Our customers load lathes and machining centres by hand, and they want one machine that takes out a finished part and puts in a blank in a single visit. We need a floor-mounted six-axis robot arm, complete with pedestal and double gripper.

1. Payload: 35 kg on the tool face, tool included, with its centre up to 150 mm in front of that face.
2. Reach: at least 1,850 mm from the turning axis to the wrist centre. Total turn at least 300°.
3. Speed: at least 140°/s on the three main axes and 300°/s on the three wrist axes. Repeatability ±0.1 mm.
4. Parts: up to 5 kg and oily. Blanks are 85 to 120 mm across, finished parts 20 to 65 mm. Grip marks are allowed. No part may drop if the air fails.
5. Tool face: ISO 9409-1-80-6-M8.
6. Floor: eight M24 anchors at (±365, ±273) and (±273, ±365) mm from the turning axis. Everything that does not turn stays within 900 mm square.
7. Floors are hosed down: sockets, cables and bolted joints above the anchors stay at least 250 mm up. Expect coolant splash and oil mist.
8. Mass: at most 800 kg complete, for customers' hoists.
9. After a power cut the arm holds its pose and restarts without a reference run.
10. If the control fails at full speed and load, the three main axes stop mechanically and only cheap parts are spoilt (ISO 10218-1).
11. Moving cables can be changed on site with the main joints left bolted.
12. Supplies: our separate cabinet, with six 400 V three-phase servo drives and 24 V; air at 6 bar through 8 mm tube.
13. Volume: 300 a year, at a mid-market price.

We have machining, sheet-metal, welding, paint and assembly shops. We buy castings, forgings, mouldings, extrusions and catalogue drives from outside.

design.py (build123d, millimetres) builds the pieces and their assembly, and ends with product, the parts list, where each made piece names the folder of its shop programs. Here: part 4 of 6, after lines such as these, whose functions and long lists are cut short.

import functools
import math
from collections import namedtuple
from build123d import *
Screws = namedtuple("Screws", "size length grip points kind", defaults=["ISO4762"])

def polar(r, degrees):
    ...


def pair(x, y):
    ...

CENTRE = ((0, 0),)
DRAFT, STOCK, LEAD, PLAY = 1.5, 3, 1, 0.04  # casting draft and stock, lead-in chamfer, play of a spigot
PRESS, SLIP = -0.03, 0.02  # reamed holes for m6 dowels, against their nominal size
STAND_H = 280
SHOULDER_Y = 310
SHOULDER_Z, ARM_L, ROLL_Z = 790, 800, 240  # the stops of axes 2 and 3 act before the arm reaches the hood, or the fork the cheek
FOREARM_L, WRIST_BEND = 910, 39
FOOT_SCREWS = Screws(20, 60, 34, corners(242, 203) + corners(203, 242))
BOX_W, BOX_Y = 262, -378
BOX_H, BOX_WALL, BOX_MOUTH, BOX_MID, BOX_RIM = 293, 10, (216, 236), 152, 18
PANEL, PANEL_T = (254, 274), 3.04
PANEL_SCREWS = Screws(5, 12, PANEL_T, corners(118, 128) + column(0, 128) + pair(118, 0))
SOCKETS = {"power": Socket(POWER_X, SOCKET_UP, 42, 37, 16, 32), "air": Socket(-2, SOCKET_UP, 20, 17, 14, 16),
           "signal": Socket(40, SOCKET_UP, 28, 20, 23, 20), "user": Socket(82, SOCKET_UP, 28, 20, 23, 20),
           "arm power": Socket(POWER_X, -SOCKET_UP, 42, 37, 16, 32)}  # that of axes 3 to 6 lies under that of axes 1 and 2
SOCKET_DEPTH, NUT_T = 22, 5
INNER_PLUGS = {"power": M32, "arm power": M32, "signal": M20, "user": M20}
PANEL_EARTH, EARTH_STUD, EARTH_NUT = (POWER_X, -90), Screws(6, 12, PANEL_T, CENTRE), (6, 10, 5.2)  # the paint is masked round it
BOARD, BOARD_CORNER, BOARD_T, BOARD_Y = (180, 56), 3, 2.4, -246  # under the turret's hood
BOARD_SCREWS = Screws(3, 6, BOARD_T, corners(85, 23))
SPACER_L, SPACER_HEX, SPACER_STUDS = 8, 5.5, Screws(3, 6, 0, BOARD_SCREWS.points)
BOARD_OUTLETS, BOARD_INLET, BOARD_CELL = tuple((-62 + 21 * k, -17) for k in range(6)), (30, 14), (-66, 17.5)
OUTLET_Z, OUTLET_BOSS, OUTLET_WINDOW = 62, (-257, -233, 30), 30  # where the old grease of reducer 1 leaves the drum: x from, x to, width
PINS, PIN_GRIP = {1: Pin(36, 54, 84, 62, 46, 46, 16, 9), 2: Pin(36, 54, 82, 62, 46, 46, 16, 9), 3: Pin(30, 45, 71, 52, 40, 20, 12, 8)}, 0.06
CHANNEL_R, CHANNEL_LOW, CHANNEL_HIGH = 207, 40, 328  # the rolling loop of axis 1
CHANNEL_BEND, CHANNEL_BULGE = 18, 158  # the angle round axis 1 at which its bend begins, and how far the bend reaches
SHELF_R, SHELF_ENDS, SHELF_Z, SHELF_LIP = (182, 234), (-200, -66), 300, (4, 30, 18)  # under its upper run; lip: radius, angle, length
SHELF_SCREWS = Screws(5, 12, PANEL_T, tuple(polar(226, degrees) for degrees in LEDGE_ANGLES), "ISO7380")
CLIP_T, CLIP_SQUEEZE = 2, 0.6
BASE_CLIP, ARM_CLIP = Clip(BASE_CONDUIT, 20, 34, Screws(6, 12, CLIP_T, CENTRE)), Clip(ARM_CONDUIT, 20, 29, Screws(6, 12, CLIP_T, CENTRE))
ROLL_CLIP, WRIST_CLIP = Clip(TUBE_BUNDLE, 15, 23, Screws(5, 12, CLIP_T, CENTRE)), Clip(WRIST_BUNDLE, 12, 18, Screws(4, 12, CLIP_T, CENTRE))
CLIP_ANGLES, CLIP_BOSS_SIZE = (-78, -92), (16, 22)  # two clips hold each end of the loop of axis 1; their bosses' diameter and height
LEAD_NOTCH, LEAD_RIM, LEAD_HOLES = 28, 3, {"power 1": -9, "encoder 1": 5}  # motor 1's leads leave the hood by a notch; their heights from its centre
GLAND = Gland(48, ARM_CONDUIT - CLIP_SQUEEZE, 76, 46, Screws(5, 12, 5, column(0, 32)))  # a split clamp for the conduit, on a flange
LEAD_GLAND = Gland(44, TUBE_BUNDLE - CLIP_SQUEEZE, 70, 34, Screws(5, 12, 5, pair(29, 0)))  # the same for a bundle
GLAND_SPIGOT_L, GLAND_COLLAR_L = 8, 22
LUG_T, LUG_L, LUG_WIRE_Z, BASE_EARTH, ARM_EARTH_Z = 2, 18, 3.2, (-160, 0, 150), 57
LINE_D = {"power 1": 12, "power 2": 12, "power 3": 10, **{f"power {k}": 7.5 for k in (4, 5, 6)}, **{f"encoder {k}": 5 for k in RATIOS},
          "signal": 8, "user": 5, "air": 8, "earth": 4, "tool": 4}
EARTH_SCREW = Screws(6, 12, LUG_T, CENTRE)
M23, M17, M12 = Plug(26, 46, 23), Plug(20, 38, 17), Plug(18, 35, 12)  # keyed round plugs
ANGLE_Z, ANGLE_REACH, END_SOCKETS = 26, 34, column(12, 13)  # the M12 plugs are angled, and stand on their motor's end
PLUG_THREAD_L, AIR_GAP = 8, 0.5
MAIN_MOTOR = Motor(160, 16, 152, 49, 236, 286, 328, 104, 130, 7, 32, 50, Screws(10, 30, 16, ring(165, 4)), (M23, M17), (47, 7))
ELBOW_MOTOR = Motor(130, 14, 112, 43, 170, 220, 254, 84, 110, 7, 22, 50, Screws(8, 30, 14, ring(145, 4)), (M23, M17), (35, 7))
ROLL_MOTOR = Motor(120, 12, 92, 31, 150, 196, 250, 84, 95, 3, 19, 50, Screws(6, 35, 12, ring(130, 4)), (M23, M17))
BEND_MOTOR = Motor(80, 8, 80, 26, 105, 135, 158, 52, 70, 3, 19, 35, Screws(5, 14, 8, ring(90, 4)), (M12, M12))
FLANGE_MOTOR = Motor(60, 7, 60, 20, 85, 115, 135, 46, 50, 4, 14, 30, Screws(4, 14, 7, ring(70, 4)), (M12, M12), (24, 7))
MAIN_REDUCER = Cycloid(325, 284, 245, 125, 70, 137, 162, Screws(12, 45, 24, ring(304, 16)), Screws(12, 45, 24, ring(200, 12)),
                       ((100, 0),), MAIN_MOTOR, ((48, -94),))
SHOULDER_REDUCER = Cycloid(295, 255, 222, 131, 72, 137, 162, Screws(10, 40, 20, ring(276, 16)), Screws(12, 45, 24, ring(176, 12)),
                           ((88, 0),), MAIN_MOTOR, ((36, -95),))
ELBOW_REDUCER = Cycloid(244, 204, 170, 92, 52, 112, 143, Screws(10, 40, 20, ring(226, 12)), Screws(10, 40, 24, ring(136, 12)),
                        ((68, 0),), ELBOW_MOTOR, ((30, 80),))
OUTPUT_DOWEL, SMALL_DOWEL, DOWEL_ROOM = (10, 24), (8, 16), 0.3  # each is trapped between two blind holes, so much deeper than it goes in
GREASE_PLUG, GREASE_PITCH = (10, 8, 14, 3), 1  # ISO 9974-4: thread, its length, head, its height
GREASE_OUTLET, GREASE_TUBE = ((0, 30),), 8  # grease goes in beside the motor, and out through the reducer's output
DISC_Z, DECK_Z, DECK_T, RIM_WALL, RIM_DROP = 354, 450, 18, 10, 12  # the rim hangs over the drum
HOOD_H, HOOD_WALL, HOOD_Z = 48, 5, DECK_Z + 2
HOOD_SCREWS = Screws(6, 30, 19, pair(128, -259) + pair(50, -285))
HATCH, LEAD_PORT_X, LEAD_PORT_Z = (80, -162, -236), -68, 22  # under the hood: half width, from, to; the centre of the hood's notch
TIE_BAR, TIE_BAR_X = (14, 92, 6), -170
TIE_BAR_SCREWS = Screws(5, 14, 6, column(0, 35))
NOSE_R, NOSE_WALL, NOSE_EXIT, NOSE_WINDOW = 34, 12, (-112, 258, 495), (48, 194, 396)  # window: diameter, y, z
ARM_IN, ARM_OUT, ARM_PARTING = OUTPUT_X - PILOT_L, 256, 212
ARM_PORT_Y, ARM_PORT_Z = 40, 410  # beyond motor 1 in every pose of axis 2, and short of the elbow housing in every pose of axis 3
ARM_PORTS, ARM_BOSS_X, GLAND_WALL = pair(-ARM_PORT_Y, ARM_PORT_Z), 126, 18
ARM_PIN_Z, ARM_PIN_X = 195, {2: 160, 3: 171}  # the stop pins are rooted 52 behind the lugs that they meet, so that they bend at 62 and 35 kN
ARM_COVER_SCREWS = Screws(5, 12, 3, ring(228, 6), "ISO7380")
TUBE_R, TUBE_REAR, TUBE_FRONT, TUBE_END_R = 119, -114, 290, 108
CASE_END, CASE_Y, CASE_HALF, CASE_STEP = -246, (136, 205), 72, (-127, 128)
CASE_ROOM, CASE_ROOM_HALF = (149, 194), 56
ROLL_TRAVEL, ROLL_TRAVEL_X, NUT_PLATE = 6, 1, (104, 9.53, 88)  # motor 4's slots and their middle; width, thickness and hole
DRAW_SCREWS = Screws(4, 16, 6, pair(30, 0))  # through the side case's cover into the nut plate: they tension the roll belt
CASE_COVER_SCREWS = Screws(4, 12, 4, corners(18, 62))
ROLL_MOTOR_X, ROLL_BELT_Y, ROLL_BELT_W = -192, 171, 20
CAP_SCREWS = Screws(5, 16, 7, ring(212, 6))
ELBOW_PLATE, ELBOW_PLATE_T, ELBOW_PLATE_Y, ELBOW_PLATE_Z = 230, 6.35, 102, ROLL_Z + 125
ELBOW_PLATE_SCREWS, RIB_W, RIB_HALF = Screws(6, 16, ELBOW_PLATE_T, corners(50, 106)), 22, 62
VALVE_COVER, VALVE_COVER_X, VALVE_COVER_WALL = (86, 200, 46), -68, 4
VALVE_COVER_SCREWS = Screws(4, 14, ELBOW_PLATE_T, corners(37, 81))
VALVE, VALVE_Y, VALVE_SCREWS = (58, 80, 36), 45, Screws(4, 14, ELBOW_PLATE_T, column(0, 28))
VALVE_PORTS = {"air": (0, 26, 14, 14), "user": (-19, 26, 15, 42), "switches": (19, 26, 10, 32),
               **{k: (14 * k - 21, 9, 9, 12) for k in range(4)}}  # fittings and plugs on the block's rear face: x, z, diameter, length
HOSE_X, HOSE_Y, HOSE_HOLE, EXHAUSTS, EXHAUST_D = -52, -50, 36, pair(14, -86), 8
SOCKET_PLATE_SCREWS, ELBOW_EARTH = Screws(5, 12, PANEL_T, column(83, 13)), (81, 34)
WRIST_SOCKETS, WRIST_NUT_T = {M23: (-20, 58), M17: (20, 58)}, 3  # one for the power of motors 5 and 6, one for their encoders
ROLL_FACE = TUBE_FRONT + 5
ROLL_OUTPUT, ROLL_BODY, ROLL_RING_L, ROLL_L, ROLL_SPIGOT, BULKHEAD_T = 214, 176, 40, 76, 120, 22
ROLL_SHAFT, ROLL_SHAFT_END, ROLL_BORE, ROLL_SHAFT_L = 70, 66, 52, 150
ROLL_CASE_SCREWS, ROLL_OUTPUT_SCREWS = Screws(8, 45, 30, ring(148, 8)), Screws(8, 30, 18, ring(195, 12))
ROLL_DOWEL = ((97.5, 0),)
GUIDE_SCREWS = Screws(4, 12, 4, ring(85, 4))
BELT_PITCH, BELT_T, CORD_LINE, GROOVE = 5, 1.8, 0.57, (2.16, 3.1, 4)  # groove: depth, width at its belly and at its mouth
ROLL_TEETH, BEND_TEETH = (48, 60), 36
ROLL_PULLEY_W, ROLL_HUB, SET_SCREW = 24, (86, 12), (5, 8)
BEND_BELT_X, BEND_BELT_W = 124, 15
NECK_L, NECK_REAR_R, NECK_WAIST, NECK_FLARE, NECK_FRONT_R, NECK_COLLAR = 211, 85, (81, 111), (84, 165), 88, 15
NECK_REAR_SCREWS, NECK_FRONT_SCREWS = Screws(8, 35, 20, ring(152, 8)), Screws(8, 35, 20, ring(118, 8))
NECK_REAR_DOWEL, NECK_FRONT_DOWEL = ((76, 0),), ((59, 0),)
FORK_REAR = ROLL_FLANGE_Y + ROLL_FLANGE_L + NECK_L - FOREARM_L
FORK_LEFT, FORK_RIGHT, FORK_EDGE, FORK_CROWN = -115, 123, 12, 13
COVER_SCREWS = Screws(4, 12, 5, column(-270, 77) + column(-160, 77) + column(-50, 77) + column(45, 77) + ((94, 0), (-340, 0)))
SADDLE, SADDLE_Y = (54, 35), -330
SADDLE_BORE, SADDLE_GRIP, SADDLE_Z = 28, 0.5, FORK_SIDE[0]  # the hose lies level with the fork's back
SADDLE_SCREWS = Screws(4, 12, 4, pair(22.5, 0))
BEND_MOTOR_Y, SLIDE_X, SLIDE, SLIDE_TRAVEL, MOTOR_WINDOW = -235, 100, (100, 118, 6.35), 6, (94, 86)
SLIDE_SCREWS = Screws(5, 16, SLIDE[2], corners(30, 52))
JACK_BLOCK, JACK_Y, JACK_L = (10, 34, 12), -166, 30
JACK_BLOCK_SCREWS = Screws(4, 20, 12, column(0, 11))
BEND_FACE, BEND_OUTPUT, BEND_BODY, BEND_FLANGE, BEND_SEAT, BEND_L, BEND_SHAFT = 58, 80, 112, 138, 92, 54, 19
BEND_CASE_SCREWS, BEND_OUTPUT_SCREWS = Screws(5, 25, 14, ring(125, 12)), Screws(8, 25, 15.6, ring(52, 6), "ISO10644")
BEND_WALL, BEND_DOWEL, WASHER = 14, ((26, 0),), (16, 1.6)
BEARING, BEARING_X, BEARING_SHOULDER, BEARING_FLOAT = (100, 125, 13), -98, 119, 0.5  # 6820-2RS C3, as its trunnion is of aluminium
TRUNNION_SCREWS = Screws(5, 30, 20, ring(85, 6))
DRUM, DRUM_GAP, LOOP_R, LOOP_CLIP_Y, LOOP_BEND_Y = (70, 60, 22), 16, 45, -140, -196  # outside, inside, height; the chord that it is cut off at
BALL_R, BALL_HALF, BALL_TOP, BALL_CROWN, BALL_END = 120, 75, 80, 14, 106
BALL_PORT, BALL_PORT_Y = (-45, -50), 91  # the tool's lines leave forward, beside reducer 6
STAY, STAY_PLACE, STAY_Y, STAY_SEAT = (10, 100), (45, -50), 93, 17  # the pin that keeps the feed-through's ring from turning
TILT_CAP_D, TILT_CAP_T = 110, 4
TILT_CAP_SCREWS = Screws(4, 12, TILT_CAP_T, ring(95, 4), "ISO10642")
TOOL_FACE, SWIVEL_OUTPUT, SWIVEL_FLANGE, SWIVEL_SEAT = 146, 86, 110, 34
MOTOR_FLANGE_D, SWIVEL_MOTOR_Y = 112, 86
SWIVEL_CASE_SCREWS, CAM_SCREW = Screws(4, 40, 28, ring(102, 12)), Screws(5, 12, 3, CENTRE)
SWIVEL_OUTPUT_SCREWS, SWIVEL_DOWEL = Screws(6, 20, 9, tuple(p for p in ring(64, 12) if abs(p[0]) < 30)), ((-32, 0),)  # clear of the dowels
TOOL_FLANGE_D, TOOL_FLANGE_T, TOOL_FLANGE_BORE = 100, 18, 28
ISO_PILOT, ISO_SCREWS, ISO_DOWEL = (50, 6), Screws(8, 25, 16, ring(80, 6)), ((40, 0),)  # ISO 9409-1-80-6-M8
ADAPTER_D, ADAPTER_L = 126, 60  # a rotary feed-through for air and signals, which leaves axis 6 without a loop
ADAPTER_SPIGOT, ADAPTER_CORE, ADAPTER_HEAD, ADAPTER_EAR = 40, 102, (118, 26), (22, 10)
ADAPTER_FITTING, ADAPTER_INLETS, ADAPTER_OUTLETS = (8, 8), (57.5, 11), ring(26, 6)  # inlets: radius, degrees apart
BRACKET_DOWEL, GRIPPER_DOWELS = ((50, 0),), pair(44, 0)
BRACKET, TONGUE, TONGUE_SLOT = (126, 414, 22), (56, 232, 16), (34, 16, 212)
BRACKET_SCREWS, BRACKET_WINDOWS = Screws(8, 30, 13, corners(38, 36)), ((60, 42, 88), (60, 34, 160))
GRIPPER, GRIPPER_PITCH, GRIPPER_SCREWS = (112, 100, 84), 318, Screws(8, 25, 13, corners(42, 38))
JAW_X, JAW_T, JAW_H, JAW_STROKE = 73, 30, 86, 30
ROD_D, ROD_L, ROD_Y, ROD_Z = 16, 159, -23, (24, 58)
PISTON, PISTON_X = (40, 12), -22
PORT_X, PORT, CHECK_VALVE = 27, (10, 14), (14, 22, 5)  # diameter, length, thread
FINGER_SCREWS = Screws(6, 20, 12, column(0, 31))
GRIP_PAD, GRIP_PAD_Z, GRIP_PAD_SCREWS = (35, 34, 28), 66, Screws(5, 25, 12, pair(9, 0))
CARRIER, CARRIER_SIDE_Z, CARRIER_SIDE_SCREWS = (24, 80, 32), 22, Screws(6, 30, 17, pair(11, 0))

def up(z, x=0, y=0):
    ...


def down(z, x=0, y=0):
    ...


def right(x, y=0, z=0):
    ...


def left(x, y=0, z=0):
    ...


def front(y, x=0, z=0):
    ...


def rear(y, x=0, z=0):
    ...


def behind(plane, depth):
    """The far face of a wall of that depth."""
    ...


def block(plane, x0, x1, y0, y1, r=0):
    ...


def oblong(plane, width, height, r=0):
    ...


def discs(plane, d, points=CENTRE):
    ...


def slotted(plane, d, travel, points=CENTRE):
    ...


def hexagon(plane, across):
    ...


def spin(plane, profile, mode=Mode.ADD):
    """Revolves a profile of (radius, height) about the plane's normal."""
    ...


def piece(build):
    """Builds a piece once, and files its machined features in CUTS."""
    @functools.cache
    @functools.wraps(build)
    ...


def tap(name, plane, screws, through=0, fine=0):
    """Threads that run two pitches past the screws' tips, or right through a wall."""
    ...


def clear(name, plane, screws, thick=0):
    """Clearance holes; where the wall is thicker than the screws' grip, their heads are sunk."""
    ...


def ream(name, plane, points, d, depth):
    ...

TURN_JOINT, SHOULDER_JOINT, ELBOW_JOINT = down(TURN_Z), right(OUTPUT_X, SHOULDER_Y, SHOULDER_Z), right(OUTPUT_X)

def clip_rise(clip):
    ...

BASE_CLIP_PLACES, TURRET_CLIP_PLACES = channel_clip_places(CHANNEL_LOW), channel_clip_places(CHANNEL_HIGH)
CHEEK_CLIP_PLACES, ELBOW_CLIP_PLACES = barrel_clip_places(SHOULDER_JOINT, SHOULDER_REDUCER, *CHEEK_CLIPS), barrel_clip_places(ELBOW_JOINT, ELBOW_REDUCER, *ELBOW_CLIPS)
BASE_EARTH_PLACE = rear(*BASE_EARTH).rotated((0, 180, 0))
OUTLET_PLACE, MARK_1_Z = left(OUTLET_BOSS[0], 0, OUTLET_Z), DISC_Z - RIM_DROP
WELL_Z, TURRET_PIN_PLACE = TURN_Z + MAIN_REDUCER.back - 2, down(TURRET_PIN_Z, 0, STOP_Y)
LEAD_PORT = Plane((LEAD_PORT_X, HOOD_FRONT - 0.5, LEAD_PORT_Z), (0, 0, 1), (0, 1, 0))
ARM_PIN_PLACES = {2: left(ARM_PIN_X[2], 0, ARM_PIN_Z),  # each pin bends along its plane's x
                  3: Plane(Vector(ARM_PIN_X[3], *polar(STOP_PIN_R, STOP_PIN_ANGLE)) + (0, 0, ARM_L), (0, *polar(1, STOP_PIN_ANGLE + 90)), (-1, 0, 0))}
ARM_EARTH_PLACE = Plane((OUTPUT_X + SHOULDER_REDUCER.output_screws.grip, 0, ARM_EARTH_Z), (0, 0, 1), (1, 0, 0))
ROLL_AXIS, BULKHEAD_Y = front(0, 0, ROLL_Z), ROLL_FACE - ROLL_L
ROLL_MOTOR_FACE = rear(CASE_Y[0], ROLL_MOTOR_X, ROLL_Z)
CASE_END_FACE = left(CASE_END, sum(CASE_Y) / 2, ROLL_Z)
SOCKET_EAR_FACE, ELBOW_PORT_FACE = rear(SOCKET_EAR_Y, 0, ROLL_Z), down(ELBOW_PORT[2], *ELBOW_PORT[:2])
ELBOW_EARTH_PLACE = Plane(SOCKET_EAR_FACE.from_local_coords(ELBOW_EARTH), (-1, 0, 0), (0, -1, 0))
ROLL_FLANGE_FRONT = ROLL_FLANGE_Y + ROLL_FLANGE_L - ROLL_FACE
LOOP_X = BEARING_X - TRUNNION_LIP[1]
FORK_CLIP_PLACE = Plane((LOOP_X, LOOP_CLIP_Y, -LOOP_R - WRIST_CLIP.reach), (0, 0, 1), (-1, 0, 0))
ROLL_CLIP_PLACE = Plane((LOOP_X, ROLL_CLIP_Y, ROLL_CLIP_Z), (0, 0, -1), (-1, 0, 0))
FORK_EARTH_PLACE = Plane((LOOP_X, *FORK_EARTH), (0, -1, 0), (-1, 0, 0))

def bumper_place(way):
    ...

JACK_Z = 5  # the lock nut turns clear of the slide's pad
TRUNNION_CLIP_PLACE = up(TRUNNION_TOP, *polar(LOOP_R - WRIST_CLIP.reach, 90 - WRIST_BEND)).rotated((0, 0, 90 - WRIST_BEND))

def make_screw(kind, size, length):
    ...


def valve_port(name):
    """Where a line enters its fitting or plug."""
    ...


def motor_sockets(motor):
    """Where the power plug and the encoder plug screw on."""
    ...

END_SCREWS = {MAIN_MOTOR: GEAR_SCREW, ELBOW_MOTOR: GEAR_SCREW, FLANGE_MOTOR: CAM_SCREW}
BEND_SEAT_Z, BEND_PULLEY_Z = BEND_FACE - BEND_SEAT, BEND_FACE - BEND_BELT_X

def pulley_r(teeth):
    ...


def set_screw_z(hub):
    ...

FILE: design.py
PULLEYS = [(ROLL_TEETH[0], ROLL_BELT_W, ROLL_MOTOR.shaft, (-1,), None), (ROLL_TEETH[1], ROLL_BELT_W, ROLL_SHAFT_END, (1,), ROLL_HUB),
           (BEND_TEETH, BEND_BELT_W, BEND_MOTOR.shaft, (-1, 1), None), (BEND_TEETH, BEND_BELT_W, BEND_SHAFT, (), None)]


@piece
def make_belt(teeth, other_teeth, centres, width):
    """Runs from a pulley at the origin to one on +x."""
    a, b = pulley_r(teeth), pulley_r(other_teeth)
    angle = 90 + math.degrees(math.asin((b - a) / centres))
    with BuildPart() as belt:
        for grow, mode in ((BELT_T, Mode.ADD), (0, Mode.SUBTRACT)):
            with BuildSketch():
                with BuildLine():
                    near = CenterArc((0, 0), a + grow, angle, 360 - 2 * angle)
                    far = CenterArc((centres, 0), b + grow, -angle, 2 * angle)
                    Line(near @ 1, far @ 0)
                    Line(far @ 1, near @ 0)
                make_face()
            extrude(amount=width / 2, both=True, mode=mode)
    return belt.part


# Bought: rotary feed-through and wide-opening parallel grippers
STAY_ANGLE, PORT_ANGLE = (math.degrees(math.atan2(-z, x)) for x, z in (STAY_PLACE, BALL_PORT))
INLETS = [polar(ADAPTER_INLETS[0], PORT_ANGLE + k * ADAPTER_INLETS[1]) for k in range(-2, 3)]


@piece
def make_feed_rotor():
    """Has the mating face of ISO 9409-1-80-6-M8."""
    pilot, core, head, spigot, neck = (ISO_PILOT[0] - PLAY) / 2, ADAPTER_CORE / 2, ADAPTER_HEAD[0] / 2, (ADAPTER_SPIGOT - PLAY) / 2, ADAPTER_L - ADAPTER_HEAD[1]
    with BuildPart() as rotor:
        spin(Plane.XY, [(0, -5), (pilot - LEAD, -5), (pilot, LEAD - 5), (pilot, 0), (core + 1.5, 0), (core + 1.5, 3), (core, 3), (core, neck), (head, neck), (head, ADAPTER_L),
                        (spigot, ADAPTER_L), (spigot, ADAPTER_L + 5 - LEAD), (spigot - LEAD, ADAPTER_L + 5), (0, ADAPTER_L + 5)])
        extrude(discs(up(ADAPTER_L + 5), ADAPTER_FITTING[0], ADAPTER_OUTLETS), ADAPTER_FITTING[1])
        clear("Flange holes", up(ADAPTER_L), ISO_SCREWS, ADAPTER_L)
        tap("Bracket threads", up(ADAPTER_L), BRACKET_SCREWS)
        ream("Flange dowel", down(0), ISO_DOWEL, SMALL_DOWEL[0] + PRESS, SMALL_DOWEL[1] / 2 + DOWEL_ROOM)
        ream("Bracket dowel", up(ADAPTER_L), BRACKET_DOWEL, SMALL_DOWEL[0] + SLIP, SMALL_DOWEL[1] / 2 + DOWEL_ROOM)
    return rotor.part


@piece
def make_feed_ring():
    r, core, head, neck, stay = ADAPTER_D / 2, ADAPTER_CORE / 2 + 0.05, ADAPTER_HEAD[0] / 2 + 0.2, ADAPTER_L - ADAPTER_HEAD[1] - 0.05, math.hypot(*STAY_PLACE)
    ear = up(1).rotated((0, 0, STAY_ANGLE))
    with BuildPart() as ring_:
        spin(Plane.XY, [(core + 1.7, 1), (r, 1), (r, ADAPTER_L - 2), (r - LEAD, ADAPTER_L - 1), (head, ADAPTER_L - 1), (head, neck), (core, neck), (core, 3.05), (core + 1.7, 3.05)])
        extrude(block(ear, r - 6, stay + 8, -ADAPTER_EAR[0] / 2, ADAPTER_EAR[0] / 2, 3), ADAPTER_EAR[1])
        extrude(slotted(ear, STAY[0] + 0.06, 1, [(stay, 0)]), 2 * ADAPTER_EAR[1], mode=Mode.SUBTRACT)
        extrude(discs(up(1), ADAPTER_FITTING[0], INLETS), -ADAPTER_FITTING[1])
    return ring_.part


@piece
def make_check_valve():
    """Keeps the air in the closing chambers until the opening line is charged."""
    d, length, thread = CHECK_VALVE
    with BuildPart() as valve:
        spin(Plane.XY, [(0, -thread), (thread / 2, -thread), (thread / 2, 0), (d / 2 - 1, 0), (d / 2 - 1, length), (0, length)])
        extrude(hexagon(Plane.XY, d - 1), 5)
    return valve.part


GRIPPER_PORTS = [front(GRIPPER[1] / 2, x, ROD_Z[0]) for x in (-PORT_X, PORT_X)]  # opens, shuts


@piece
def make_gripper_body():
    width, depth, height = GRIPPER
    with BuildPart() as body:
        extrude(oblong(Plane.XY, width, depth), height)
        chamfer(body.edges().filter_by(Axis.X), 2)
        for way in (1, -1):
            for z in (height - 12, ROD_Z[0] + 12):  # grooves for the cylinder switches
                extrude(oblong(right(0, way * depth / 2, z), 8, 4), width / 2, both=True, mode=Mode.SUBTRACT)
            for z in ROD_Z:
                extrude(discs(right(0, way * ROD_Y, z), ROD_D + 0.1), width / 2, both=True, mode=Mode.SUBTRACT)
            extrude(discs(right(way * (PISTON_X - PISTON[1] / 2), way * ROD_Y, ROD_Z[1]), PISTON[0] + 0.1), way * (PISTON[1] + JAW_STROKE), mode=Mode.SUBTRACT)
        extrude(discs(GRIPPER_PORTS[0], PORT[0]), PORT[1])
        extrude(discs(rear(-depth / 2, 0, ROD_Z[0]), PORT[0] - 2, pair(PORT_X, 0)), -3, mode=Mode.SUBTRACT)  # the second pair of ports, plugged
        tap("Closing port", GRIPPER_PORTS[1], Screws(CHECK_VALVE[2], CHECK_VALVE[2], 0, CENTRE))
        tap("Threads", down(0), GRIPPER_SCREWS)
        ream("Dowels", down(0), GRIPPER_DOWELS, SMALL_DOWEL[0] + SLIP, SMALL_DOWEL[1] / 2 + DOWEL_ROOM)
    return body.part


@piece
def make_jaw():
    """A jaw with its piston rod and its guide rod, shut; the other jaw's rods run into its two holes."""
    with BuildPart() as jaw:
        extrude(block(up(JAW_H - GRIPPER[2]), JAW_X, JAW_X + JAW_T, -GRIPPER[1] / 2, GRIPPER[1] / 2), GRIPPER[2])
        chamfer(jaw.edges().filter_by(Axis.X), 2)
        for y, z in ((ROD_Y, ROD_Z[1]), (-ROD_Y, ROD_Z[0])):
            extrude(discs(right(JAW_X, y, z), ROD_D), -ROD_L)
            extrude(discs(right(JAW_X, -y, z), ROD_D + 1), JAW_T, mode=Mode.SUBTRACT)
            extrude(hexagon(right(JAW_X + JAW_T, y, z), 13), 5)
            extrude(hexagon(rear(-GRIPPER[1] / 2, JAW_X + JAW_T - 7, z), 5), -3, mode=Mode.SUBTRACT)  # the sockets of the rods' set screws
        extrude(discs(right(PISTON_X, ROD_Y, ROD_Z[1]), PISTON[0]), PISTON[1] / 2, both=True)
        tap("Threads", up(JAW_H, JAW_X + JAW_T / 2), FINGER_SCREWS)
    return jaw.part


# Where the links stand
BASE = Pos(0, 0, STAND_H)
ARM = BASE * Pos(0, SHOULDER_Y, SHOULDER_Z)
ELBOW = ARM * Pos(0, 0, ARM_L)
FORK = ELBOW * Pos(0, FOREARM_L, ROLL_Z)
TILT = FORK * Rot(-WRIST_BEND, 0, 0)
FLIP, HALF_TURN = Rot(180, 0, 0), Rot(0, 0, 180)


def on(link, plane):
    return link * plane.location


def out(place, distance):
    return place * Pos(0, 0, distance)


def way(place):
    return tuple(round(v, 5) for v in Plane(place).z_dir)


def spot(place, x=0, y=0, z=0):
    return tuple(round(v, 3) for v in (place * Pos(x, y, z)).position)


# The output face of each reducer, and the face of each motor
AXIS = {1: on(BASE, TURN_JOINT), 2: on(BASE, SHOULDER_JOINT), 3: on(ELBOW, ELBOW_JOINT), 4: on(ELBOW, ROLL_AXIS.offset(ROLL_FACE)),
        5: on(FORK, left(BEND_FACE)), 6: on(TILT, front(TOOL_FACE))}
CYCLOID = {1: MAIN_REDUCER, 2: SHOULDER_REDUCER, 3: ELBOW_REDUCER}
MOTOR = {1: MAIN_MOTOR, 2: MAIN_MOTOR, 3: ELBOW_MOTOR, 4: ROLL_MOTOR, 5: BEND_MOTOR, 6: FLANGE_MOTOR}
MOTOR_SEAT = {k: out(AXIS[k], -unit.back) * FLIP for k, unit in CYCLOID.items()}
MOTOR_AT = {1: MOTOR_SEAT[1] * FLIP * Rot(0, 0, -90), 2: MOTOR_SEAT[2] * FLIP, 3: MOTOR_SEAT[3] * FLIP * Rot(0, 0, -90),
            4: on(ELBOW, ROLL_MOTOR_FACE) * FLIP * HALF_TURN, 5: on(FORK, right(SLIDE_X, BEND_MOTOR_Y)) * HALF_TURN, 6: on(TILT, front(SWIVEL_MOTOR_Y))}
PLUG_AT = {k: [on(MOTOR_AT[k], plane) for plane in motor_sockets(MOTOR[k])] for k in MOTOR}
BEND_OUTPUT_AT = on(TILT, left(BEND_FACE))
PANEL_AT, BOARD_AT = on(BASE, rear(BOX_Y, 0, BOX_MID)), BASE * Pos(0, BOARD_Y, HOOD_Z + SPACER_L) * HALF_TURN
SOCKET_AT = {name: PANEL_AT * Pos(socket.x, socket.up, PANEL_T) for name, socket in SOCKETS.items()}
INNER_PLUG_AT = {name: out(SOCKET_AT[name], PLUG_THREAD_L - PANEL_T - SOCKET_DEPTH) * FLIP for name in INNER_PLUGS}
SHELF_AT, TIE_BAR_AT, HOOD_AT = out(BASE, SHELF_Z), BASE * Pos(TIE_BAR_X, 0, DECK_Z), out(BASE, HOOD_Z)
TRUNNION_AT, BEARING_AT, TILT_CAP_AT = on(TILT, left(-BALL_HALF)), on(FORK, right(BEARING_X)), on(TILT, rear(TILT_CAP_T - BALL_END))
PIN_AT = {1: on(BASE, TURRET_PIN_PLACE), **{axis: on(ARM, place) for axis, place in ARM_PIN_PLACES.items()}}
BUFFER_AT = {axis: out(PIN_AT[axis], pin.free - pin.buffer_l - 1.5) for axis, pin in PINS.items()}
EARTH_AT = [on(BASE, BASE_EARTH_PLACE), on(ARM, ARM_EARTH_PLACE), on(ELBOW, ELBOW_EARTH_PLACE), on(FORK, FORK_EARTH_PLACE)]
STUD_AT = PANEL_AT * Pos(*PANEL_EARTH)
LUG_AT = [*EARTH_AT, STUD_AT * FLIP]
CLIPS = {"base": BASE_CLIP, "turret": BASE_CLIP, "cheek": ARM_CLIP, "elbow": ARM_CLIP, "roll": ROLL_CLIP, "fork": WRIST_CLIP, "trunnion": WRIST_CLIP}
CLIP_BOSS = {name: [on(link, place) for place in places] for name, link, places in (
    ("base", BASE, BASE_CLIP_PLACES), ("turret", BASE, TURRET_CLIP_PLACES), ("cheek", BASE, CHEEK_CLIP_PLACES), ("elbow", ELBOW, ELBOW_CLIP_PLACES),
    ("roll", FORK, [ROLL_CLIP_PLACE]), ("fork", FORK, [FORK_CLIP_PLACE]), ("trunnion", TRUNNION_AT, [TRUNNION_CLIP_PLACE]))}
CLIP_AT = {name: [out(place, CLIP_T) * FLIP if name in ("base", "turret", "roll") else place for place in places] for name, places in CLIP_BOSS.items()}  # these hang beside their bosses
GLANDS = [GLAND, GLAND, LEAD_GLAND, LEAD_GLAND]
GLAND_AT = [*(on(ARM, left(ARM_BOSS_X, *port)) for port in ARM_PORTS), on(ELBOW, ELBOW_PORT_FACE), on(ELBOW, SOCKET_EAR_FACE.offset(PANEL_T))]
GROMMET_AT, LEAD_GROMMET_AT, HOSE_GROMMET_AT = on(BASE, left(*NOSE_EXIT)), on(HOOD_AT, LEAD_PORT), on(TILT, front(BALL_PORT_Y, *BALL_PORT))
GREASE_PLUG_AT = [*(MOTOR_SEAT[k] * Pos(*unit.inlet[0], -GREASE_PLUG[3]) for k, unit in CYCLOID.items()),
                  out(on(BASE, OUTLET_PLACE), -GREASE_PLUG[3]), *(AXIS[k] * Pos(*GREASE_OUTLET[0]) for k in (2, 3))]  # three inlets, three outlets
GREASE_FITTING_AT = [AXIS[1] * Pos(*GREASE_OUTLET[0]), on(BASE, right(OUTLET_BOSS[1], 0, OUTLET_Z))]
NUT_PLATE_AT, SOCKET_PLATE_AT = out(MOTOR_AT[4], CASE_ROOM[0] - CASE_Y[0]), on(ELBOW, SOCKET_EAR_FACE)
WRIST_SOCKET_AT = {plug: SOCKET_PLATE_AT * Pos(x, y) * FLIP for plug, (x, y) in WRIST_SOCKETS.items()}
WRIST_LEAD_AT = {plug: out(place, -PANEL_T - WRIST_NUT_T) * FLIP for plug, place in WRIST_SOCKET_AT.items()}
ARM_COVER_AT = [on(ARM, right(ARM_OUT, 0, z)) for z in (0, ARM_L)]
CAP_AT, CASE_COVER_AT = on(ELBOW, behind(ROLL_AXIS, -TUBE_REAR)), on(ELBOW, CASE_END_FACE)
ELBOW_PLATE_AT = ELBOW * Pos(0, ELBOW_PLATE_Y, ELBOW_PLATE_Z)
VALVE_COVER_AT = ELBOW_PLATE_AT * Pos(VALVE_COVER_X, 0, ELBOW_PLATE_T)
VALVE_AT = VALVE_COVER_AT * Pos(0, VALVE_Y)
NECK_AT = out(AXIS[4], ROLL_FLANGE_FRONT)
PULLEY_AT = [out(MOTOR_AT[4], ROLL_BELT_Y - CASE_Y[0]), out(AXIS[4], ROLL_BELT_Y - ROLL_FACE), out(MOTOR_AT[5], BEND_BELT_X - SLIDE_X), out(AXIS[5], BEND_PULLEY_Z)]
SET_SCREW_AT = [on(place, front(shaft / 2 + SET_SCREW[1], 0, set_screw_z(hub))) for place, (_, _, shaft, _, hub) in zip(PULLEY_AT, PULLEYS)]
FORK_COVER_AT = [on(FORK, right(FORK_RIGHT)), on(FORK, left(FORK_LEFT))]
SADDLE_AT, JACK_AT = FORK * Pos(0, SADDLE_Y, SADDLE_Z), on(FORK, right(SLIDE_X, JACK_Y))
JACK_SCREW_AT = on(FORK, front(BEND_MOTOR_Y + SLIDE[0] / 2 + JACK_L, SLIDE_X + JACK_Z))
JACK_NUT_AT = on(JACK_AT, right(JACK_BLOCK[0] / 2, 0, JACK_Z))
BUMPER_AT = [on(FORK, bumper_place(side)) for side in (1, -1)]
ADAPTER_AT, STAY_AT = out(AXIS[6], TOOL_FLANGE_T), on(TILT, front(STAY_Y - STAY_SEAT, *STAY_PLACE))
BRACKET_AT = out(ADAPTER_AT, ADAPTER_L)
GRIPPER_AT = [BRACKET_AT * turn * Pos(0, -GRIPPER_PITCH / 2, BRACKET[2]) for turn in (Rot(), HALF_TURN)]  # far, near
JAW_AT = [place * turn * Pos(opened, 0, 0) for place, opened in zip(GRIPPER_AT, (0, JAW_STROKE)) for turn in (Rot(), HALF_TURN)]
JAW_TOP = [place * Pos(JAW_X + JAW_T / 2, 0, JAW_H) for place in JAW_AT]
FINGER_AT = JAW_TOP[:2] + [place * Pos(-JAW_T, 0, 0) for place in JAW_TOP[2:]]
GRIP_PAD_AT = [on(place, right(-JAW_T / 2, 0, GRIP_PAD_Z)) for place in FINGER_AT]
CHECK_VALVE_AT = [on(place, GRIPPER_PORTS[1]) for place in GRIPPER_AT]
# Each joint from axis 4 outward is centred by its pilot, or by a round dowel, and clocked by a diamond pin: the piece that this is pressed into, and where it stands
DIAMOND_PINS = [(piece_, place * Pos(*points[0])) for piece_, place, points in (
    ("Roll flange-1", AXIS[4], ROLL_DOWEL), ("Feed-through rotor-1", ADAPTER_AT, ISO_DOWEL), ("Roll flange-1", NECK_AT * FLIP, NECK_REAR_DOWEL),
    ("Fork-1", out(NECK_AT, NECK_L), NECK_FRONT_DOWEL), ("Tilt housing-1", BEND_OUTPUT_AT, BEND_DOWEL), ("Tool flange-1", AXIS[6], SWIVEL_DOWEL),
    ("Gripper bracket-1", BRACKET_AT, BRACKET_DOWEL), *(("Gripper bracket-1", place * FLIP, GRIPPER_DOWELS) for place in GRIPPER_AT))]
SMALL_DOWEL_AT = [place * Pos(*GRIPPER_DOWELS[1]) for place in GRIPPER_AT]

# Screws: where each set stands, by the face that is clamped to the thread's mouth
SCREW_SETS = {
    "foot": (FOOT_SCREWS, BASE), "panel": (PANEL_SCREWS, PANEL_AT), "stud": (EARTH_STUD, STUD_AT), "shelf": (SHELF_SCREWS, SHELF_AT), "board": (BOARD_SCREWS, BOARD_AT),
    **{f"{name} clip {k}": (CLIPS[name].screw, place) for name, places in CLIP_BOSS.items() for k, place in enumerate(places, 1)},
    **{f"gland {k}": (gland.screws, place) for k, (gland, place) in enumerate(zip(GLANDS, GLAND_AT), 1)},
    **{f"earth {k}": (EARTH_SCREW, place) for k, place in enumerate(EARTH_AT, 1)},
    **{f"case {k}": (unit.case_screws, out(AXIS[k], -unit.seat)) for k, unit in CYCLOID.items()},
    **{f"output {k}": (unit.output_screws, AXIS[k]) for k, unit in CYCLOID.items()},
    **{f"motor {k}": (motor.screws, MOTOR_AT[k] * FLIP) for k, motor in MOTOR.items()},
    **{f"shaft {k}": (END_SCREWS[motor], out(MOTOR_AT[k], motor.shaft_l)) for k, motor in MOTOR.items() if motor in END_SCREWS},
    "hood": (HOOD_SCREWS._replace(points=[(x, -y) for x, y in HOOD_SCREWS.points]), HOOD_AT * FLIP), "tie bar": (TIE_BAR_SCREWS, TIE_BAR_AT),
    **{f"arm cover {k}": (ARM_COVER_SCREWS, place) for k, place in enumerate(ARM_COVER_AT, 1)},
    "socket plate": (SOCKET_PLATE_SCREWS, SOCKET_PLATE_AT), "rear cap": (CAP_SCREWS, CAP_AT), "case cover": (CASE_COVER_SCREWS, CASE_COVER_AT), "elbow plate": (ELBOW_PLATE_SCREWS, ELBOW_PLATE_AT),
    "valves": (VALVE_SCREWS, VALVE_AT * FLIP), "valve cover": (VALVE_COVER_SCREWS, VALVE_COVER_AT * FLIP),
    "draw": (DRAW_SCREWS, on(NUT_PLATE_AT, right(NUT_PLATE[0] / 2, 0, NUT_PLATE[1] / 2))),
    "case 4": (ROLL_CASE_SCREWS, out(AXIS[4], -ROLL_L)), "output 4": (ROLL_OUTPUT_SCREWS, AXIS[4]), "cable tube": (GUIDE_SCREWS, AXIS[4]),
    "neck rear": (NECK_REAR_SCREWS, NECK_AT * FLIP), "neck front": (NECK_FRONT_SCREWS, out(NECK_AT, NECK_L) * FLIP),
    **{f"fork cover {k}": (COVER_SCREWS, place) for k, place in enumerate(FORK_COVER_AT, 1)},
    "saddle": (SADDLE_SCREWS, SADDLE_AT), "slide": (SLIDE_SCREWS, MOTOR_AT[5]), "jack block": (JACK_BLOCK_SCREWS, JACK_AT),
    "case 5": (BEND_CASE_SCREWS, on(FORK, right(BEND_SEAT))), "output 5": (BEND_OUTPUT_SCREWS, BEND_OUTPUT_AT),
    "trunnion": (TRUNNION_SCREWS, TRUNNION_AT), "tilt cap": (TILT_CAP_SCREWS, TILT_CAP_AT),
    "case 6": (SWIVEL_CASE_SCREWS, on(TILT, front(BALL_END))), "output 6": (SWIVEL_OUTPUT_SCREWS, AXIS[6]),
    "adapter": (ISO_SCREWS, ADAPTER_AT), "bracket": (BRACKET_SCREWS, BRACKET_AT),
    **{f"gripper {k}": (GRIPPER_SCREWS, place * FLIP) for k, place in enumerate(GRIPPER_AT, 1)},
    **{f"jaw {k}": (FINGER_SCREWS, place) for k, place in enumerate(JAW_TOP, 1)},
    **{f"pad {k}": (GRIP_PAD_SCREWS, place) for k, place in enumerate(GRIP_PAD_AT, 1)},
    **{f"carrier {k}": (CARRIER_SIDE_SCREWS, on(FINGER_AT[k - 1], right(JAW_T / 2, 0, CARRIER_SIDE_Z))) for k in (3, 4)},
}


def screw_name(screws):
    return f"{dict(ISO4762='Cap', ISO7380='Button', ISO10642='Countersunk', ISO10644='Washer')[screws.kind]} screw M{screws.size}x{screws.length}"


def screws_named(name):
    return [place * Pos(x, y, screws.grip) * make_screw(screws.kind, screws.size, screws.length)
            for screws, place in SCREW_SETS.values() if screw_name(screws) == name for x, y in screws.points]


def screwed(*sets):
    """The names of the copies in those sets."""
    counts, names = {}, []
    for key, (screws, _) in SCREW_SETS.items():
        name = screw_name(screws)
        before = counts.get(name, 0)
        counts[name] = before + len(screws.points)
        names += [f"{name}-{k + 1}" for k in range(before, counts[name]) if key in sets]
    return names


def clip_sets(*names):
    return [f"{name} clip {k + 1}" for name in names for k in range(len(CLIP_AT[name]))]


def copies(name, *numbers):
    return [f"{name}-{k}" for k in numbers]


MOTOR_NAME = {1: ("Main motor", 1), 2: ("Main motor", 2), 3: ("Elbow motor", 1), 4: ("Roll motor", 1), 5: ("Bend motor", 1), 6: ("Flange motor", 1)}
REDUCER_NAME = {1: "Main reducer", 2: "Shoulder reducer", 3: "Elbow reducer", 4: "Roll reducer", 5: "Bend reducer", 6: "Flange reducer"}


def motor(k, *parts):
    name, number = MOTOR_NAME[k]
    return [f"{name} {part}-{number}" for part in parts or ("stator", "rotor", "brake", "encoder", *["seal"] * bool(MOTOR[k].seal))]


def reducer(k, *parts):
    return [f"{REDUCER_NAME[k]} {part}-{n}" for part in parts for n in ((1, 2) if part == "bearing" and k in CYCLOID else (1,))]


def plugs(k):
    return [f"Power plug-{k}", f"Encoder plug-{k}"] if k < 5 else [f"Wrist power plug-{k - 4}", f"Wrist encoder plug-{k - 4}"]


def fixed_parts(k):
    """What a drive leaves on the link before its joint."""
    sealing = [*motor(k, "seal", "O-ring"), *reducer(k, "O-ring"), *copies("Grease plug", k) * (k in CYCLOID)] if MOTOR[k].seal else []
    return [*motor(k, "stator", "brake", "encoder"), *plugs(k), *reducer(k, "case", "bearing"), *screwed(f"motor {k}", f"case {k}"), *sealing]


def turning_parts(k):
    return [*reducer(k, "output"), *screwed(f"output {k}")]


# Steps of the assembly
def put(names, place, travel=60, sign=1):
    """Comes in along the z axis of that place."""
    return {"put": [names] if isinstance(names, str) else names, "from": [sign * v for v in way(place)], "travel": travel}


def drive(*sets):
    return [put(screwed(key), SCREW_SETS[key][1], SCREW_SETS[key][0].length + 10) for key in sets]


def reach_in(names, place, travel, *asides):
    """Comes in from the side, then along the z axis of that place."""
    return {"put": names, "path": [[round(travel * v, 3) for v in way(place)], *(list(Vector(spot(place, *aside)) - place.position) for aside in asides)]}


def drive_round(key):
    """Screws that stand under an overhang come in from outside their ring."""
    screws, place = SCREW_SETS[key]
    return [reach_in([name], place, screws.length + 20, point) for name, point in zip(screwed(key), screws.points)]


def group(name, first, *steps):
    return {"group": name, "steps": [{"put": [first] if isinstance(first, str) else first}, *steps]}


def cycloid_steps(k):
    """Reducer and motor go into their housing."""
    return [put(f"Grease plug-{k}", MOTOR_SEAT[k], 20),
            group(f"reducer {k}", reducer(k, "case", "output", "bearing"), {"put": reducer(k, "O-ring"), "in_place": "opened"},  # stretched over the spigot
                  put("Grease fitting-1" if k == 1 else f"Grease plug-{k + 3}", AXIS[k], 20)),
            put(f"@reducer {k}", AXIS[k], 165), *drive(f"case {k}"),
            group(f"motor {k}", motor(k), put(motor(k, "O-ring"), MOTOR_AT[k]), put(reducer(k, "input gear"), MOTOR_AT[k]), *drive(f"shaft {k}")),
            put(f"@motor {k}", MOTOR_SEAT[k], 160), *drive(f"motor {k}"), put(plugs(k), PLUG_AT[k][0], 15)]


def pulley_steps(k, name, sign=1):
    return [put(name, PULLEY_AT[k], 60, sign), put(f"Set screw-{k + 1}", SET_SCREW_AT[k], 35)]


def finger_steps(k):
    carrier = [put(f"Finger carrier-{k - 2}", SCREW_SETS[f"carrier {k}"][1]), *drive(f"carrier {k}")] if k > 2 else []
    return [group(f"finger {k}", f"Finger-{k}", put(f"Grip pad-{k}", GRIP_PAD_AT[k - 1], 20, -1), *drive(f"pad {k}"), *carrier),
            put(f"@finger {k}", JAW_TOP[k - 1]), *drive(f"jaw {k}")]


# The harness
X, Y, Z, BACK_X, BACK_Y, BACK_Z = (1, 0, 0), (0, 1, 0), (0, 0, 1), (-1, 0, 0), (0, -1, 0), (0, 0, -1)
LEAST_BEND, CONDUIT_BEND = 3.4, 112  # no line is bent tighter than so many diameters; the radius that the loops of axes 2 and 3 are laid at
LAYING_STEPS = 40


def station(body, link, point, heading):
    return body, Vector(spot(link, *point)), (Vector(spot(link, *heading)) - link.position).normalized()


def chord(radius, ahead, onward):
    """From the start of a bend to its end."""
    return (ahead + onward).normalized() * radius * (ahead - onward).length


def bend(body, start, radius, ahead, onward):
    angle = ahead.get_angle(onward)
    if angle < 0.5:
        return []
    steps, axis = math.ceil(angle / 30), Axis((0, 0, 0), ahead.cross(onward))
    return [(body, start + chord(radius, ahead, heading), heading) for heading in (ahead.rotate(axis, angle * k / steps) for k in range(steps + 1))]


def laid(radius, *runs):
    """Joins each station, or run of stations, to the next by a bend, a straight and another bend."""
    stations, *runs = [list(run) if isinstance(run, list) else [run] for run in runs]
    for run in runs:
        (body, start, ahead), (next_body, end, onward) = stations[-1], run[0]
        straight = (end - start).normalized()
        for _ in range(LAYING_STEPS):
            rest = end - start - chord(radius, ahead, straight) - chord(radius, straight, onward)
            straight = (straight * 2 * radius + rest).normalized()
        for between in bend(body, start, radius, ahead, straight) + bend(next_body, end - chord(radius, straight, onward), radius, straight, onward):
            if min((between[1] - point).length for point in (stations[-1][1], end)) > radius / 15:
                stations.append(between)
        stations += run
    return stations


def lane(stations, across, aside):
    """One line's stations in a bundle: it keeps its place as the bundle bends."""
    last, points = stations[0][2], []
    side = (Vector(Z) - last * last.Z).normalized() if abs(last.Z) < 0.7 else (Vector(X) - last * last.X).normalized()
    for body, point, heading in stations:
        side, last = side - (last + heading) * (side.dot(heading) / (1 + last.dot(heading))), heading
        points.append((body, point + side * across + heading.cross(side) * aside, heading))
    return points


def cable(d, finish, *runs):
    return {"d": d, "finish": finish, "through": [[body, [round(v, 3) for v in point], [round(v, 4) for v in heading]] for body, point, heading in laid(LEAST_BEND * d, *runs)]}


def in_clip(body, name, k, along, sign=1):
    """So far along the run from the middle of a clip."""
    return station(body, CLIP_AT[name][k], (CLIPS[name].reach, sign * along, clip_rise(CLIPS[name])), (0, sign, 0))


def in_gland(body, k, inward):
    """Through a gland, from its collar to its spigot or back."""
    ends = GLANDS[k].screws.grip + GLAND_COLLAR_L, -GLAND_WALL
    return [station(body, GLAND_AT[k], (0, 0, z), BACK_Z if inward else Z) for z in ends[::1 if inward else -1]]


def channel(body, degrees, z, ahead, rise=0):
    """In the channel of axis 1, where ahead is anticlockwise."""
    return station(body, BASE, (*polar(CHANNEL_R, degrees), z), (*polar(ahead, degrees + 90), rise))


def channel_bend(degrees, high, bulge, turns):
    """Half an ellipse on the channel's cylinder, between the lower run and one at that height."""
    half = (high - CHANNEL_LOW) / 2
    return [channel("turret" if turn > 90 else "base", degrees + math.degrees(bulge * sin / CHANNEL_R), CHANNEL_LOW + half * (1 - cos), bulge * cos, half * sin)
            for turn in turns for cos, sin in [polar(1, turn)]]


# Behind the panel lies a service loop, which lets it come 250 out with its plugs on.
SERVICE_LOOP = channel_bend(-122, BOX_MID, 58, range(-180, 1, 30))
# The loop of axis 1 rolls from two clips behind the panel to two under the hood, and is changed through these two openings.
CHANNEL_RUN = [CLIP_ANGLES[1] - 5, *CLIP_ANGLES[::-1], *range(CHANNEL_BEND - 72, CHANNEL_BEND, 24)]
AXIS_1_LOOP = [*(channel("base", degrees, CHANNEL_LOW, 1) for degrees in CHANNEL_RUN), *channel_bend(CHANNEL_BEND, CHANNEL_HIGH, CHANNEL_BULGE, range(0, 181, 15)),
               *(channel("turret", degrees, CHANNEL_HIGH, -1) for degrees in CHANNEL_RUN[::-1])]
TO_NOSE = laid(54, [channel("turret", -124, CHANNEL_HIGH + 28, -1, 0.5), *(channel("turret", degrees, NOSE_WINDOW[2] - 8, -1) for degrees in (-156, -185, -212))],
               station("turret", BASE, (-95, *NOSE_WINDOW[1:]), (1, 0.1, 0)), station("turret", BASE, (15, 229, 445), (0, 0.55, 0.85)),
               [station("turret", BASE, (x, *NOSE_EXIT[1:]), BACK_X) for x in (-45, NOSE_EXIT[0] - 4)])
# The free loops are long enough for the whole range: 960 for axis 2, and 980 for axis 3.
AXIS_2_LOOP = laid(CONDUIT_BEND, [in_clip("turret", "cheek", 1, -14), in_clip("turret", "cheek", 0, 10)], station("turret", ARM, (-215, -35, 176), (-1, 0.3, 0)),
                   station("lower arm", ARM, (-350, -25, 293), Z), station("lower arm", ARM, (-215, -ARM_PORT_Y, ARM_PORT_Z), X), in_gland("lower arm", 0, True))
AXIS_3_LOOP = laid(CONDUIT_BEND, in_gland("lower arm", 1, False), station("lower arm", ARM, (-350, 35, 520), (0, -0.3, 1)),
                   [in_clip("elbow", "elbow", 1, -10, -1), in_clip("elbow", "elbow", 0, 14, -1)])
TO_ARM = laid(45, station("turret", BASE, (-166, 246, 552), (0.1, -0.3, 1)), AXIS_2_LOOP)
TO_ELBOW = laid(ARM_PORT_Y - 0.5, TO_ARM, station("lower arm", ARM, (ARM_BOSS_X + GLAND_WALL + ARM_PORT_Y, 0, ARM_PORT_Z), Y), AXIS_3_LOOP)
INTO_TUBE = in_gland("elbow", 2, True)
# Axis 4 twists the wrist's lines over 720, from the socket plate's gland to the roll clip: 280 degrees a metre, where torsion cable is made for 360.
WRIST_TRUNK = laid(36, [*in_gland("elbow", 3, True), station("forearm", AXIS[4], (0, 0, 10), Z), station("forearm", FORK, (0, FORK_REAR + 18, 0), Y)],
                   [in_clip("forearm", "roll", 0, along) for along in (-8, 8)])
RUN_X, WRIST_BEND_R = LOOP_X - clip_rise(WRIST_CLIP), 22
WRIST_LOOP = laid(LOOP_R - 0.5, station("forearm", FORK, (-93, -205, LOOP_R), Y), station("forearm", FORK, (-103, LOOP_CLIP_Y + LOOP_R + 8, 0), (-0.2, 0, -1)),
                  [in_clip("forearm", "fork", 0, along, -1) for along in (-6, 6)],
                  [station("forearm", FORK, (RUN_X, LOOP_BEND_Y + y, z), (0, z, -y)) for y, z in (polar(LOOP_R, degrees) for degrees in range(270, 89, -30))],
                  [station("wrist" if z < LOOP_R - 1 else "forearm", FORK, (RUN_X, y, z), (0, z, -y)) for y, z in (polar(LOOP_R, degrees) for degrees in range(90, -61, -30))])
WRIST_LOOP += laid(WRIST_BEND_R, [in_clip("wrist", "trunnion", 0, along) for along in (0, 6)], station("wrist", FORK, (RUN_X, -28.5, -22), Z),
                   [station("wrist", FORK, (x, -3, 9), X) for x in (RUN_X + WRIST_BEND_R + 1, -BALL_HALF - 3)])
# Where each line lies in its bundle
BASE_LANES = {"power 1": (11, 3), "power 2": (4, -10), "power 3": (-4.5, -2), "power 4": (-10, -9), "power 5": (-13.5, -2), "power 6": (-10, 5),
              "signal": (6, 12), "user": (-4.5, 14), "air": (-1, 8), "earth": (-9, 12)}
TURRET_LANES = {"power 2": (3, -9.5), "power 3": (-3.5, 0), "power 4": (-7, -10), "power 5": (-11.5, -4), "power 6": (-11, 5), "encoder 2": (7.5, 11),
                "encoder 3": (11, 7), "encoder 4": (10.5, 2), "encoder 5": (8, -2.5), "encoder 6": (12.5, -5), "user": (-3.5, 12), "air": (2, 7.5), "earth": (-9, 10.5)}
ARM_LANES = {"power 3": (0.5, 1), "power 4": (-10, 0.5), "power 5": (-5.5, 7.5), "power 6": (3.5, 9.5), "encoder 3": (5.5, -9.5), "encoder 4": (0, -7.5),
             "encoder 5": (-5.5, -4.5), "encoder 6": (-4.5, -10.5), "user": (10.5, 3), "air": (8.5, -3.5), "earth": (9, 7.5)}
TUBE_LANES = {"power 5": (4.5, 4.5), "power 6": (6, -3), "encoder 5": (-1.5, 6.5), "encoder 6": (-6.5, 4.5), "user": (-2.5, -7.5), "air": (-6, -2), "earth": (2, -8)}
TRUNK_LANES = {"power 5": (-5.5, -3.5), "power 6": (-4.5, 4), "encoder 5": (7.5, 1.5), "encoder 6": (4.5, 6.5), "earth": (0, 8), 0: (5, -4.5),
               1: (0.5, -4.5), "switches": (2.5, -8), 2: (3, -1), 3: (-1.5, -8)}
WRIST_LANES = {"power 6": (4, -1), "encoder 6": (1.5, 5), 0: (0, -5.5), 1: (-2, -0.5), "switches": (-4, -4), 2: (-3.5, 4.5), 3: (-6, 0)}
HOSE_LANES = {"air": (0, -12), "user": (9, -12), "switches": (-12, -8), 0: (7, -2), 1: (1, 2), 2: (-5, 2), 3: (-11, 2)}


def in_drum(name):
    return lane(SERVICE_LOOP + AXIS_1_LOOP, *BASE_LANES[name])


def up_the_arm(name, stations):
    return [lane(TO_NOSE, *TURRET_LANES[name]), lane(stations, *ARM_LANES[name])]


def up_to_tube(name):
    return [*up_the_arm(name, TO_ELBOW), lane(INTO_TUBE, *TUBE_LANES[name])]


def from_plug(name, x=0, y=0):
    return station("base", INNER_PLUG_AT[name], (x, y, INNER_PLUGS[name].length), Z)


def power_start(k):
    """From its inner plug, through the loop of axis 1."""
    plug, point = {1: ("power", (6, 0)), 2: ("power", (-6, 0)), 3: ("arm power", (0, 5)), 4: ("arm power", (-7.5, 0)), 5: ("arm power", (0, -5)), 6: ("arm power", (7.5, 0))}[k]
    return [from_plug(plug, *point), in_drum(f"power {k}")]


def encoder_start(k):
    """From its outlet on the board; all but the first go down the hatch."""
    x, y = BOARD_OUTLETS[k - 1]
    return [station("turret", BOARD_AT, (x, y, BOARD_T), Z), station("turret", BOARD_AT, (x, y - 36, -20), BACK_Z) if k > 1 else station("turret", BOARD_AT, (x + 30, y - 52, 20), X)]


def motor_lead(k, which):
    """The power and brake cable (0) or the encoder cable (1) of a motor, out to its plug; those of the wrist come in two lengths."""
    name, body = f"{('power', 'encoder')[which]} {k}", {1: "turret", 2: "turret", 3: "elbow", 4: "elbow", 5: "forearm", 6: "wrist"}[k]
    plug, first, runs = PLUG_AT[k][which], [], (power_start, encoder_start)[which](k)
    end = station(body, plug, (-ANGLE_REACH, 0, ANGLE_Z), X) if k > 4 else station(body, plug, (0, 0, MOTOR[k].plugs[which].length), BACK_Z)
    if k == 1:
        runs += [station(body, BASE, (LEAD_PORT_X, -200, 410), Z)] * (not which)
        runs += [[station(body, LEAD_GROMMET_AT, (LEAD_HOLES[name], 0, z), Z) for z in (-HOOD_WALL - 2 * LEAD_RIM, LEAD_RIM)], station(body, plug, (0, 0, (150, 220)[which]), BACK_Z)]
    elif k == 2:
        runs += [lane(TO_NOSE, *TURRET_LANES[name])]
    elif k < 5:
        runs += up_the_arm(name, TO_ELBOW)
        runs += [station(body, ELBOW, (-120, -92 + 12 * which, ROLL_Z - 130), (-0.7, 0.3, 0.6)), station(body, plug, (0, (-54, -38)[which], 50), Z)] * (k == 4)
    else:
        socket, x = (M23, M17)[which], LINE_D[name] * (k - 5.5)
        first = [cable(LINE_D[name], "black rubber", *runs, *up_to_tube(name), station("elbow", ELBOW, (x - 58, 42 - 14 * which, ROLL_Z), (0.3, 0, 1)),
                       station("elbow", WRIST_SOCKET_AT[socket], (x, 0, socket.length), BACK_Z))]
        runs = [station("elbow", WRIST_LEAD_AT[socket], (x, 0, socket.length), Z), lane(WRIST_TRUNK, *TRUNK_LANES[name])]
        runs += [lane(WRIST_LOOP, *WRIST_LANES[name]), station(body, TILT, (-49, -42, 13 * (2 * which - 1)), BACK_Y)] if k == 6 else [station(body, FORK, (-86 + 8 * which, -180 - 8 * which, 14 + 18 * which), BACK_Z)]
    return [*first, cable(LINE_D[name], "black rubber", *runs, end)]


def lug_end(body, k, heading=BACK_X):
    return station(body, LUG_AT[k], (LUG_L, 0, LUG_WIRE_Z), heading)


def earth_leads():
    """From the power plug to the panel, from there with slack to the base, and from lug to lug out to the fork."""
    through_arm = lane(TO_ELBOW, *ARM_LANES["earth"])
    return [cable(LINE_D["earth"], "green plastic", *runs) for runs in (
        [from_plug("power", 0, -8), station("base", BASE, (-25, -300, 120), BACK_Z), lug_end("base", 4)],
        [lug_end("base", 4, X), station("base", BASE, (100, -330, 45), Y), station("base", BASE, (105, -265, 125), Z), station("base", BASE, (40, -250, 150), BACK_X), station("base", BASE, (-36, -195, 148), Y), lug_end("base", 0)],
        [lug_end("base", 0, X), station("base", BASE, (-62, -178, 95), BACK_Z), in_drum("earth")[len(SERVICE_LOOP):], *up_the_arm("earth", TO_ARM),
         station("lower arm", ARM, (200, -52, ARM_PIN_Z), BACK_Z), lug_end("lower arm", 1)],
        [lug_end("lower arm", 1, X), station("lower arm", ARM, (200, 52, ARM_PIN_Z), Z), through_arm[-len(AXIS_3_LOOP):], lane(INTO_TUBE, *TUBE_LANES["earth"]),
         station("elbow", ELBOW, (35, -70, ROLL_Z - 15), (0.4, 0, 1)), station("elbow", ELBOW, (47, -54, ROLL_Z + 30), (0, 1, 0.3)), lug_end("elbow", 2)],
        [lug_end("elbow", 2, X), station("elbow", ELBOW, (42, -68, ROLL_Z + 26), (-0.4, -1, -0.4)), lane(WRIST_TRUNK, *TRUNK_LANES["earth"]), lug_end("forearm", 3)])]


def signal_lead():
    return cable(LINE_D["signal"], "black rubber", from_plug("signal"), station("base", BASE, (-30, -255, BOX_MID + 50), (-1, 0.5, 0)), in_drum("signal"),
                 station("turret", BASE, (-52, -206, DECK_Z), Z), station("turret", BOARD_AT, (*BOARD_INLET, BOARD_T), BACK_Z))


def at_valves(name, heading):
    return station("elbow", on(VALVE_AT, valve_port(name)), (0, 0, 0), heading)


def in_hose_hole(name, heading):
    x, y = HOSE_LANES[name]
    return station("elbow", ELBOW_PLATE_AT, (HOSE_X + x, HOSE_Y + y, -4), heading)


def valve_lead(name, finish, start):
    """Its bow lets the elbow plate be lifted, with the valves on it, to reach their fittings."""
    x = VALVE_PORTS[name][0] / 2
    return cable(LINE_D[name], finish, start, in_drum(name), *up_to_tube(name), station("elbow", ELBOW, (x - 66, 60, ROLL_Z - 55), Y),
                 station("elbow", ELBOW, (x - 45, 118, ROLL_Z + 10), (0.2, 0, 1)), station("elbow", ELBOW, (x + HOSE_X, 42, ROLL_Z + 85), (0, -0.3, 1)), in_hose_hole(name, Z), at_valves(name, BACK_Z))


TOOL_BOW = laid(20, station("elbow", ELBOW, (-60, 62, ROLL_Z + 72), (-0.3, 0.2, -1)), station("elbow", ELBOW, (-88, 60, ROLL_Z - 10), BACK_Y), station("elbow", ELBOW, (-58, -62, ROLL_Z + 5), BACK_Y))


def tool_lead(k, name):
    """Four tubes and the lead of the cylinder switches, with a bow for the elbow plate, out to the feed-through's ring."""
    across, aside = polar(3.4, 72 * k)
    return cable(LINE_D["tool"], "black rubber", at_valves(name, Z), in_hose_hole(name, BACK_Z), lane(TOOL_BOW, across, aside), lane(WRIST_TRUNK, *TRUNK_LANES[name]), lane(WRIST_LOOP, *WRIST_LANES[name]),
                 station("wrist", TILT, (across - 44, 34, aside - 18), (0, 0.8, -0.6)), [station("wrist", HOSE_GROMMET_AT, (across, aside, z), Z) for z in (-14, 8)],
                 station("wrist", ADAPTER_AT, (*INLETS[k], 1 - ADAPTER_FITTING[1]), Z))


def gripper_leads(near):
    """From the feed-through's rotor, through the bracket: the tube that opens, the switches' lead and the tube that shuts; and the check valve's pilot tube."""
    rotor, gripper = ADAPTER_AT * Rot(0, 0, 180 * near), GRIPPER_AT[near]
    opens, shuts = (on(gripper, plane) for plane in GRIPPER_PORTS)
    ends = [station("tool", opens, (0, 0, PORT[1]), BACK_Z), station("tool", gripper, (0, GRIPPER[1] / 2, ROD_Z[0] + 12), BACK_Y), station("tool", shuts, (0, 0, CHECK_VALVE[1]), BACK_Z)]
    return [*(cable(LINE_D["tool"], "black rubber", [station("tool", rotor, (*point, z), Z) for z in (ADAPTER_L + 5 + ADAPTER_FITTING[1], ADAPTER_L + BRACKET[2])], end)
              for point, end in zip(ADAPTER_OUTLETS[3:], ends)),
            cable(LINE_D["tool"], "black rubber", station("tool", opens, (PORT[0] / 2, 0, 9), X), station("tool", shuts, (1 - CHECK_VALVE[0] / 2, 0, 9), X))]


# Pieces of the product
ORANGE, DARK, GREY, MOTOR_BLACK = "#ee7c0c paint", "#383838 paint", "#8f8f8f paint", "#2e2e2e paint"


def made(name, material, finish):
    return name, {"folder": name.lower().replace(" ", "_"), "material": material, "finish": finish}


def bought(name, as_sold, material, finish, grams, threads=()):
    return name, {"bought": as_sold, "material": material, "finish": finish, "grams": grams, **({"threads": list(threads)} if threads else {})}


def thread(plane, d, pitch, length, male):
    """Runs from the plane into the metal, or stands out of it."""
    return {"male": male, "d": d, "pitch": pitch, "from": spot(plane.location), "to": spot(plane.location, z=length if male else -length)}
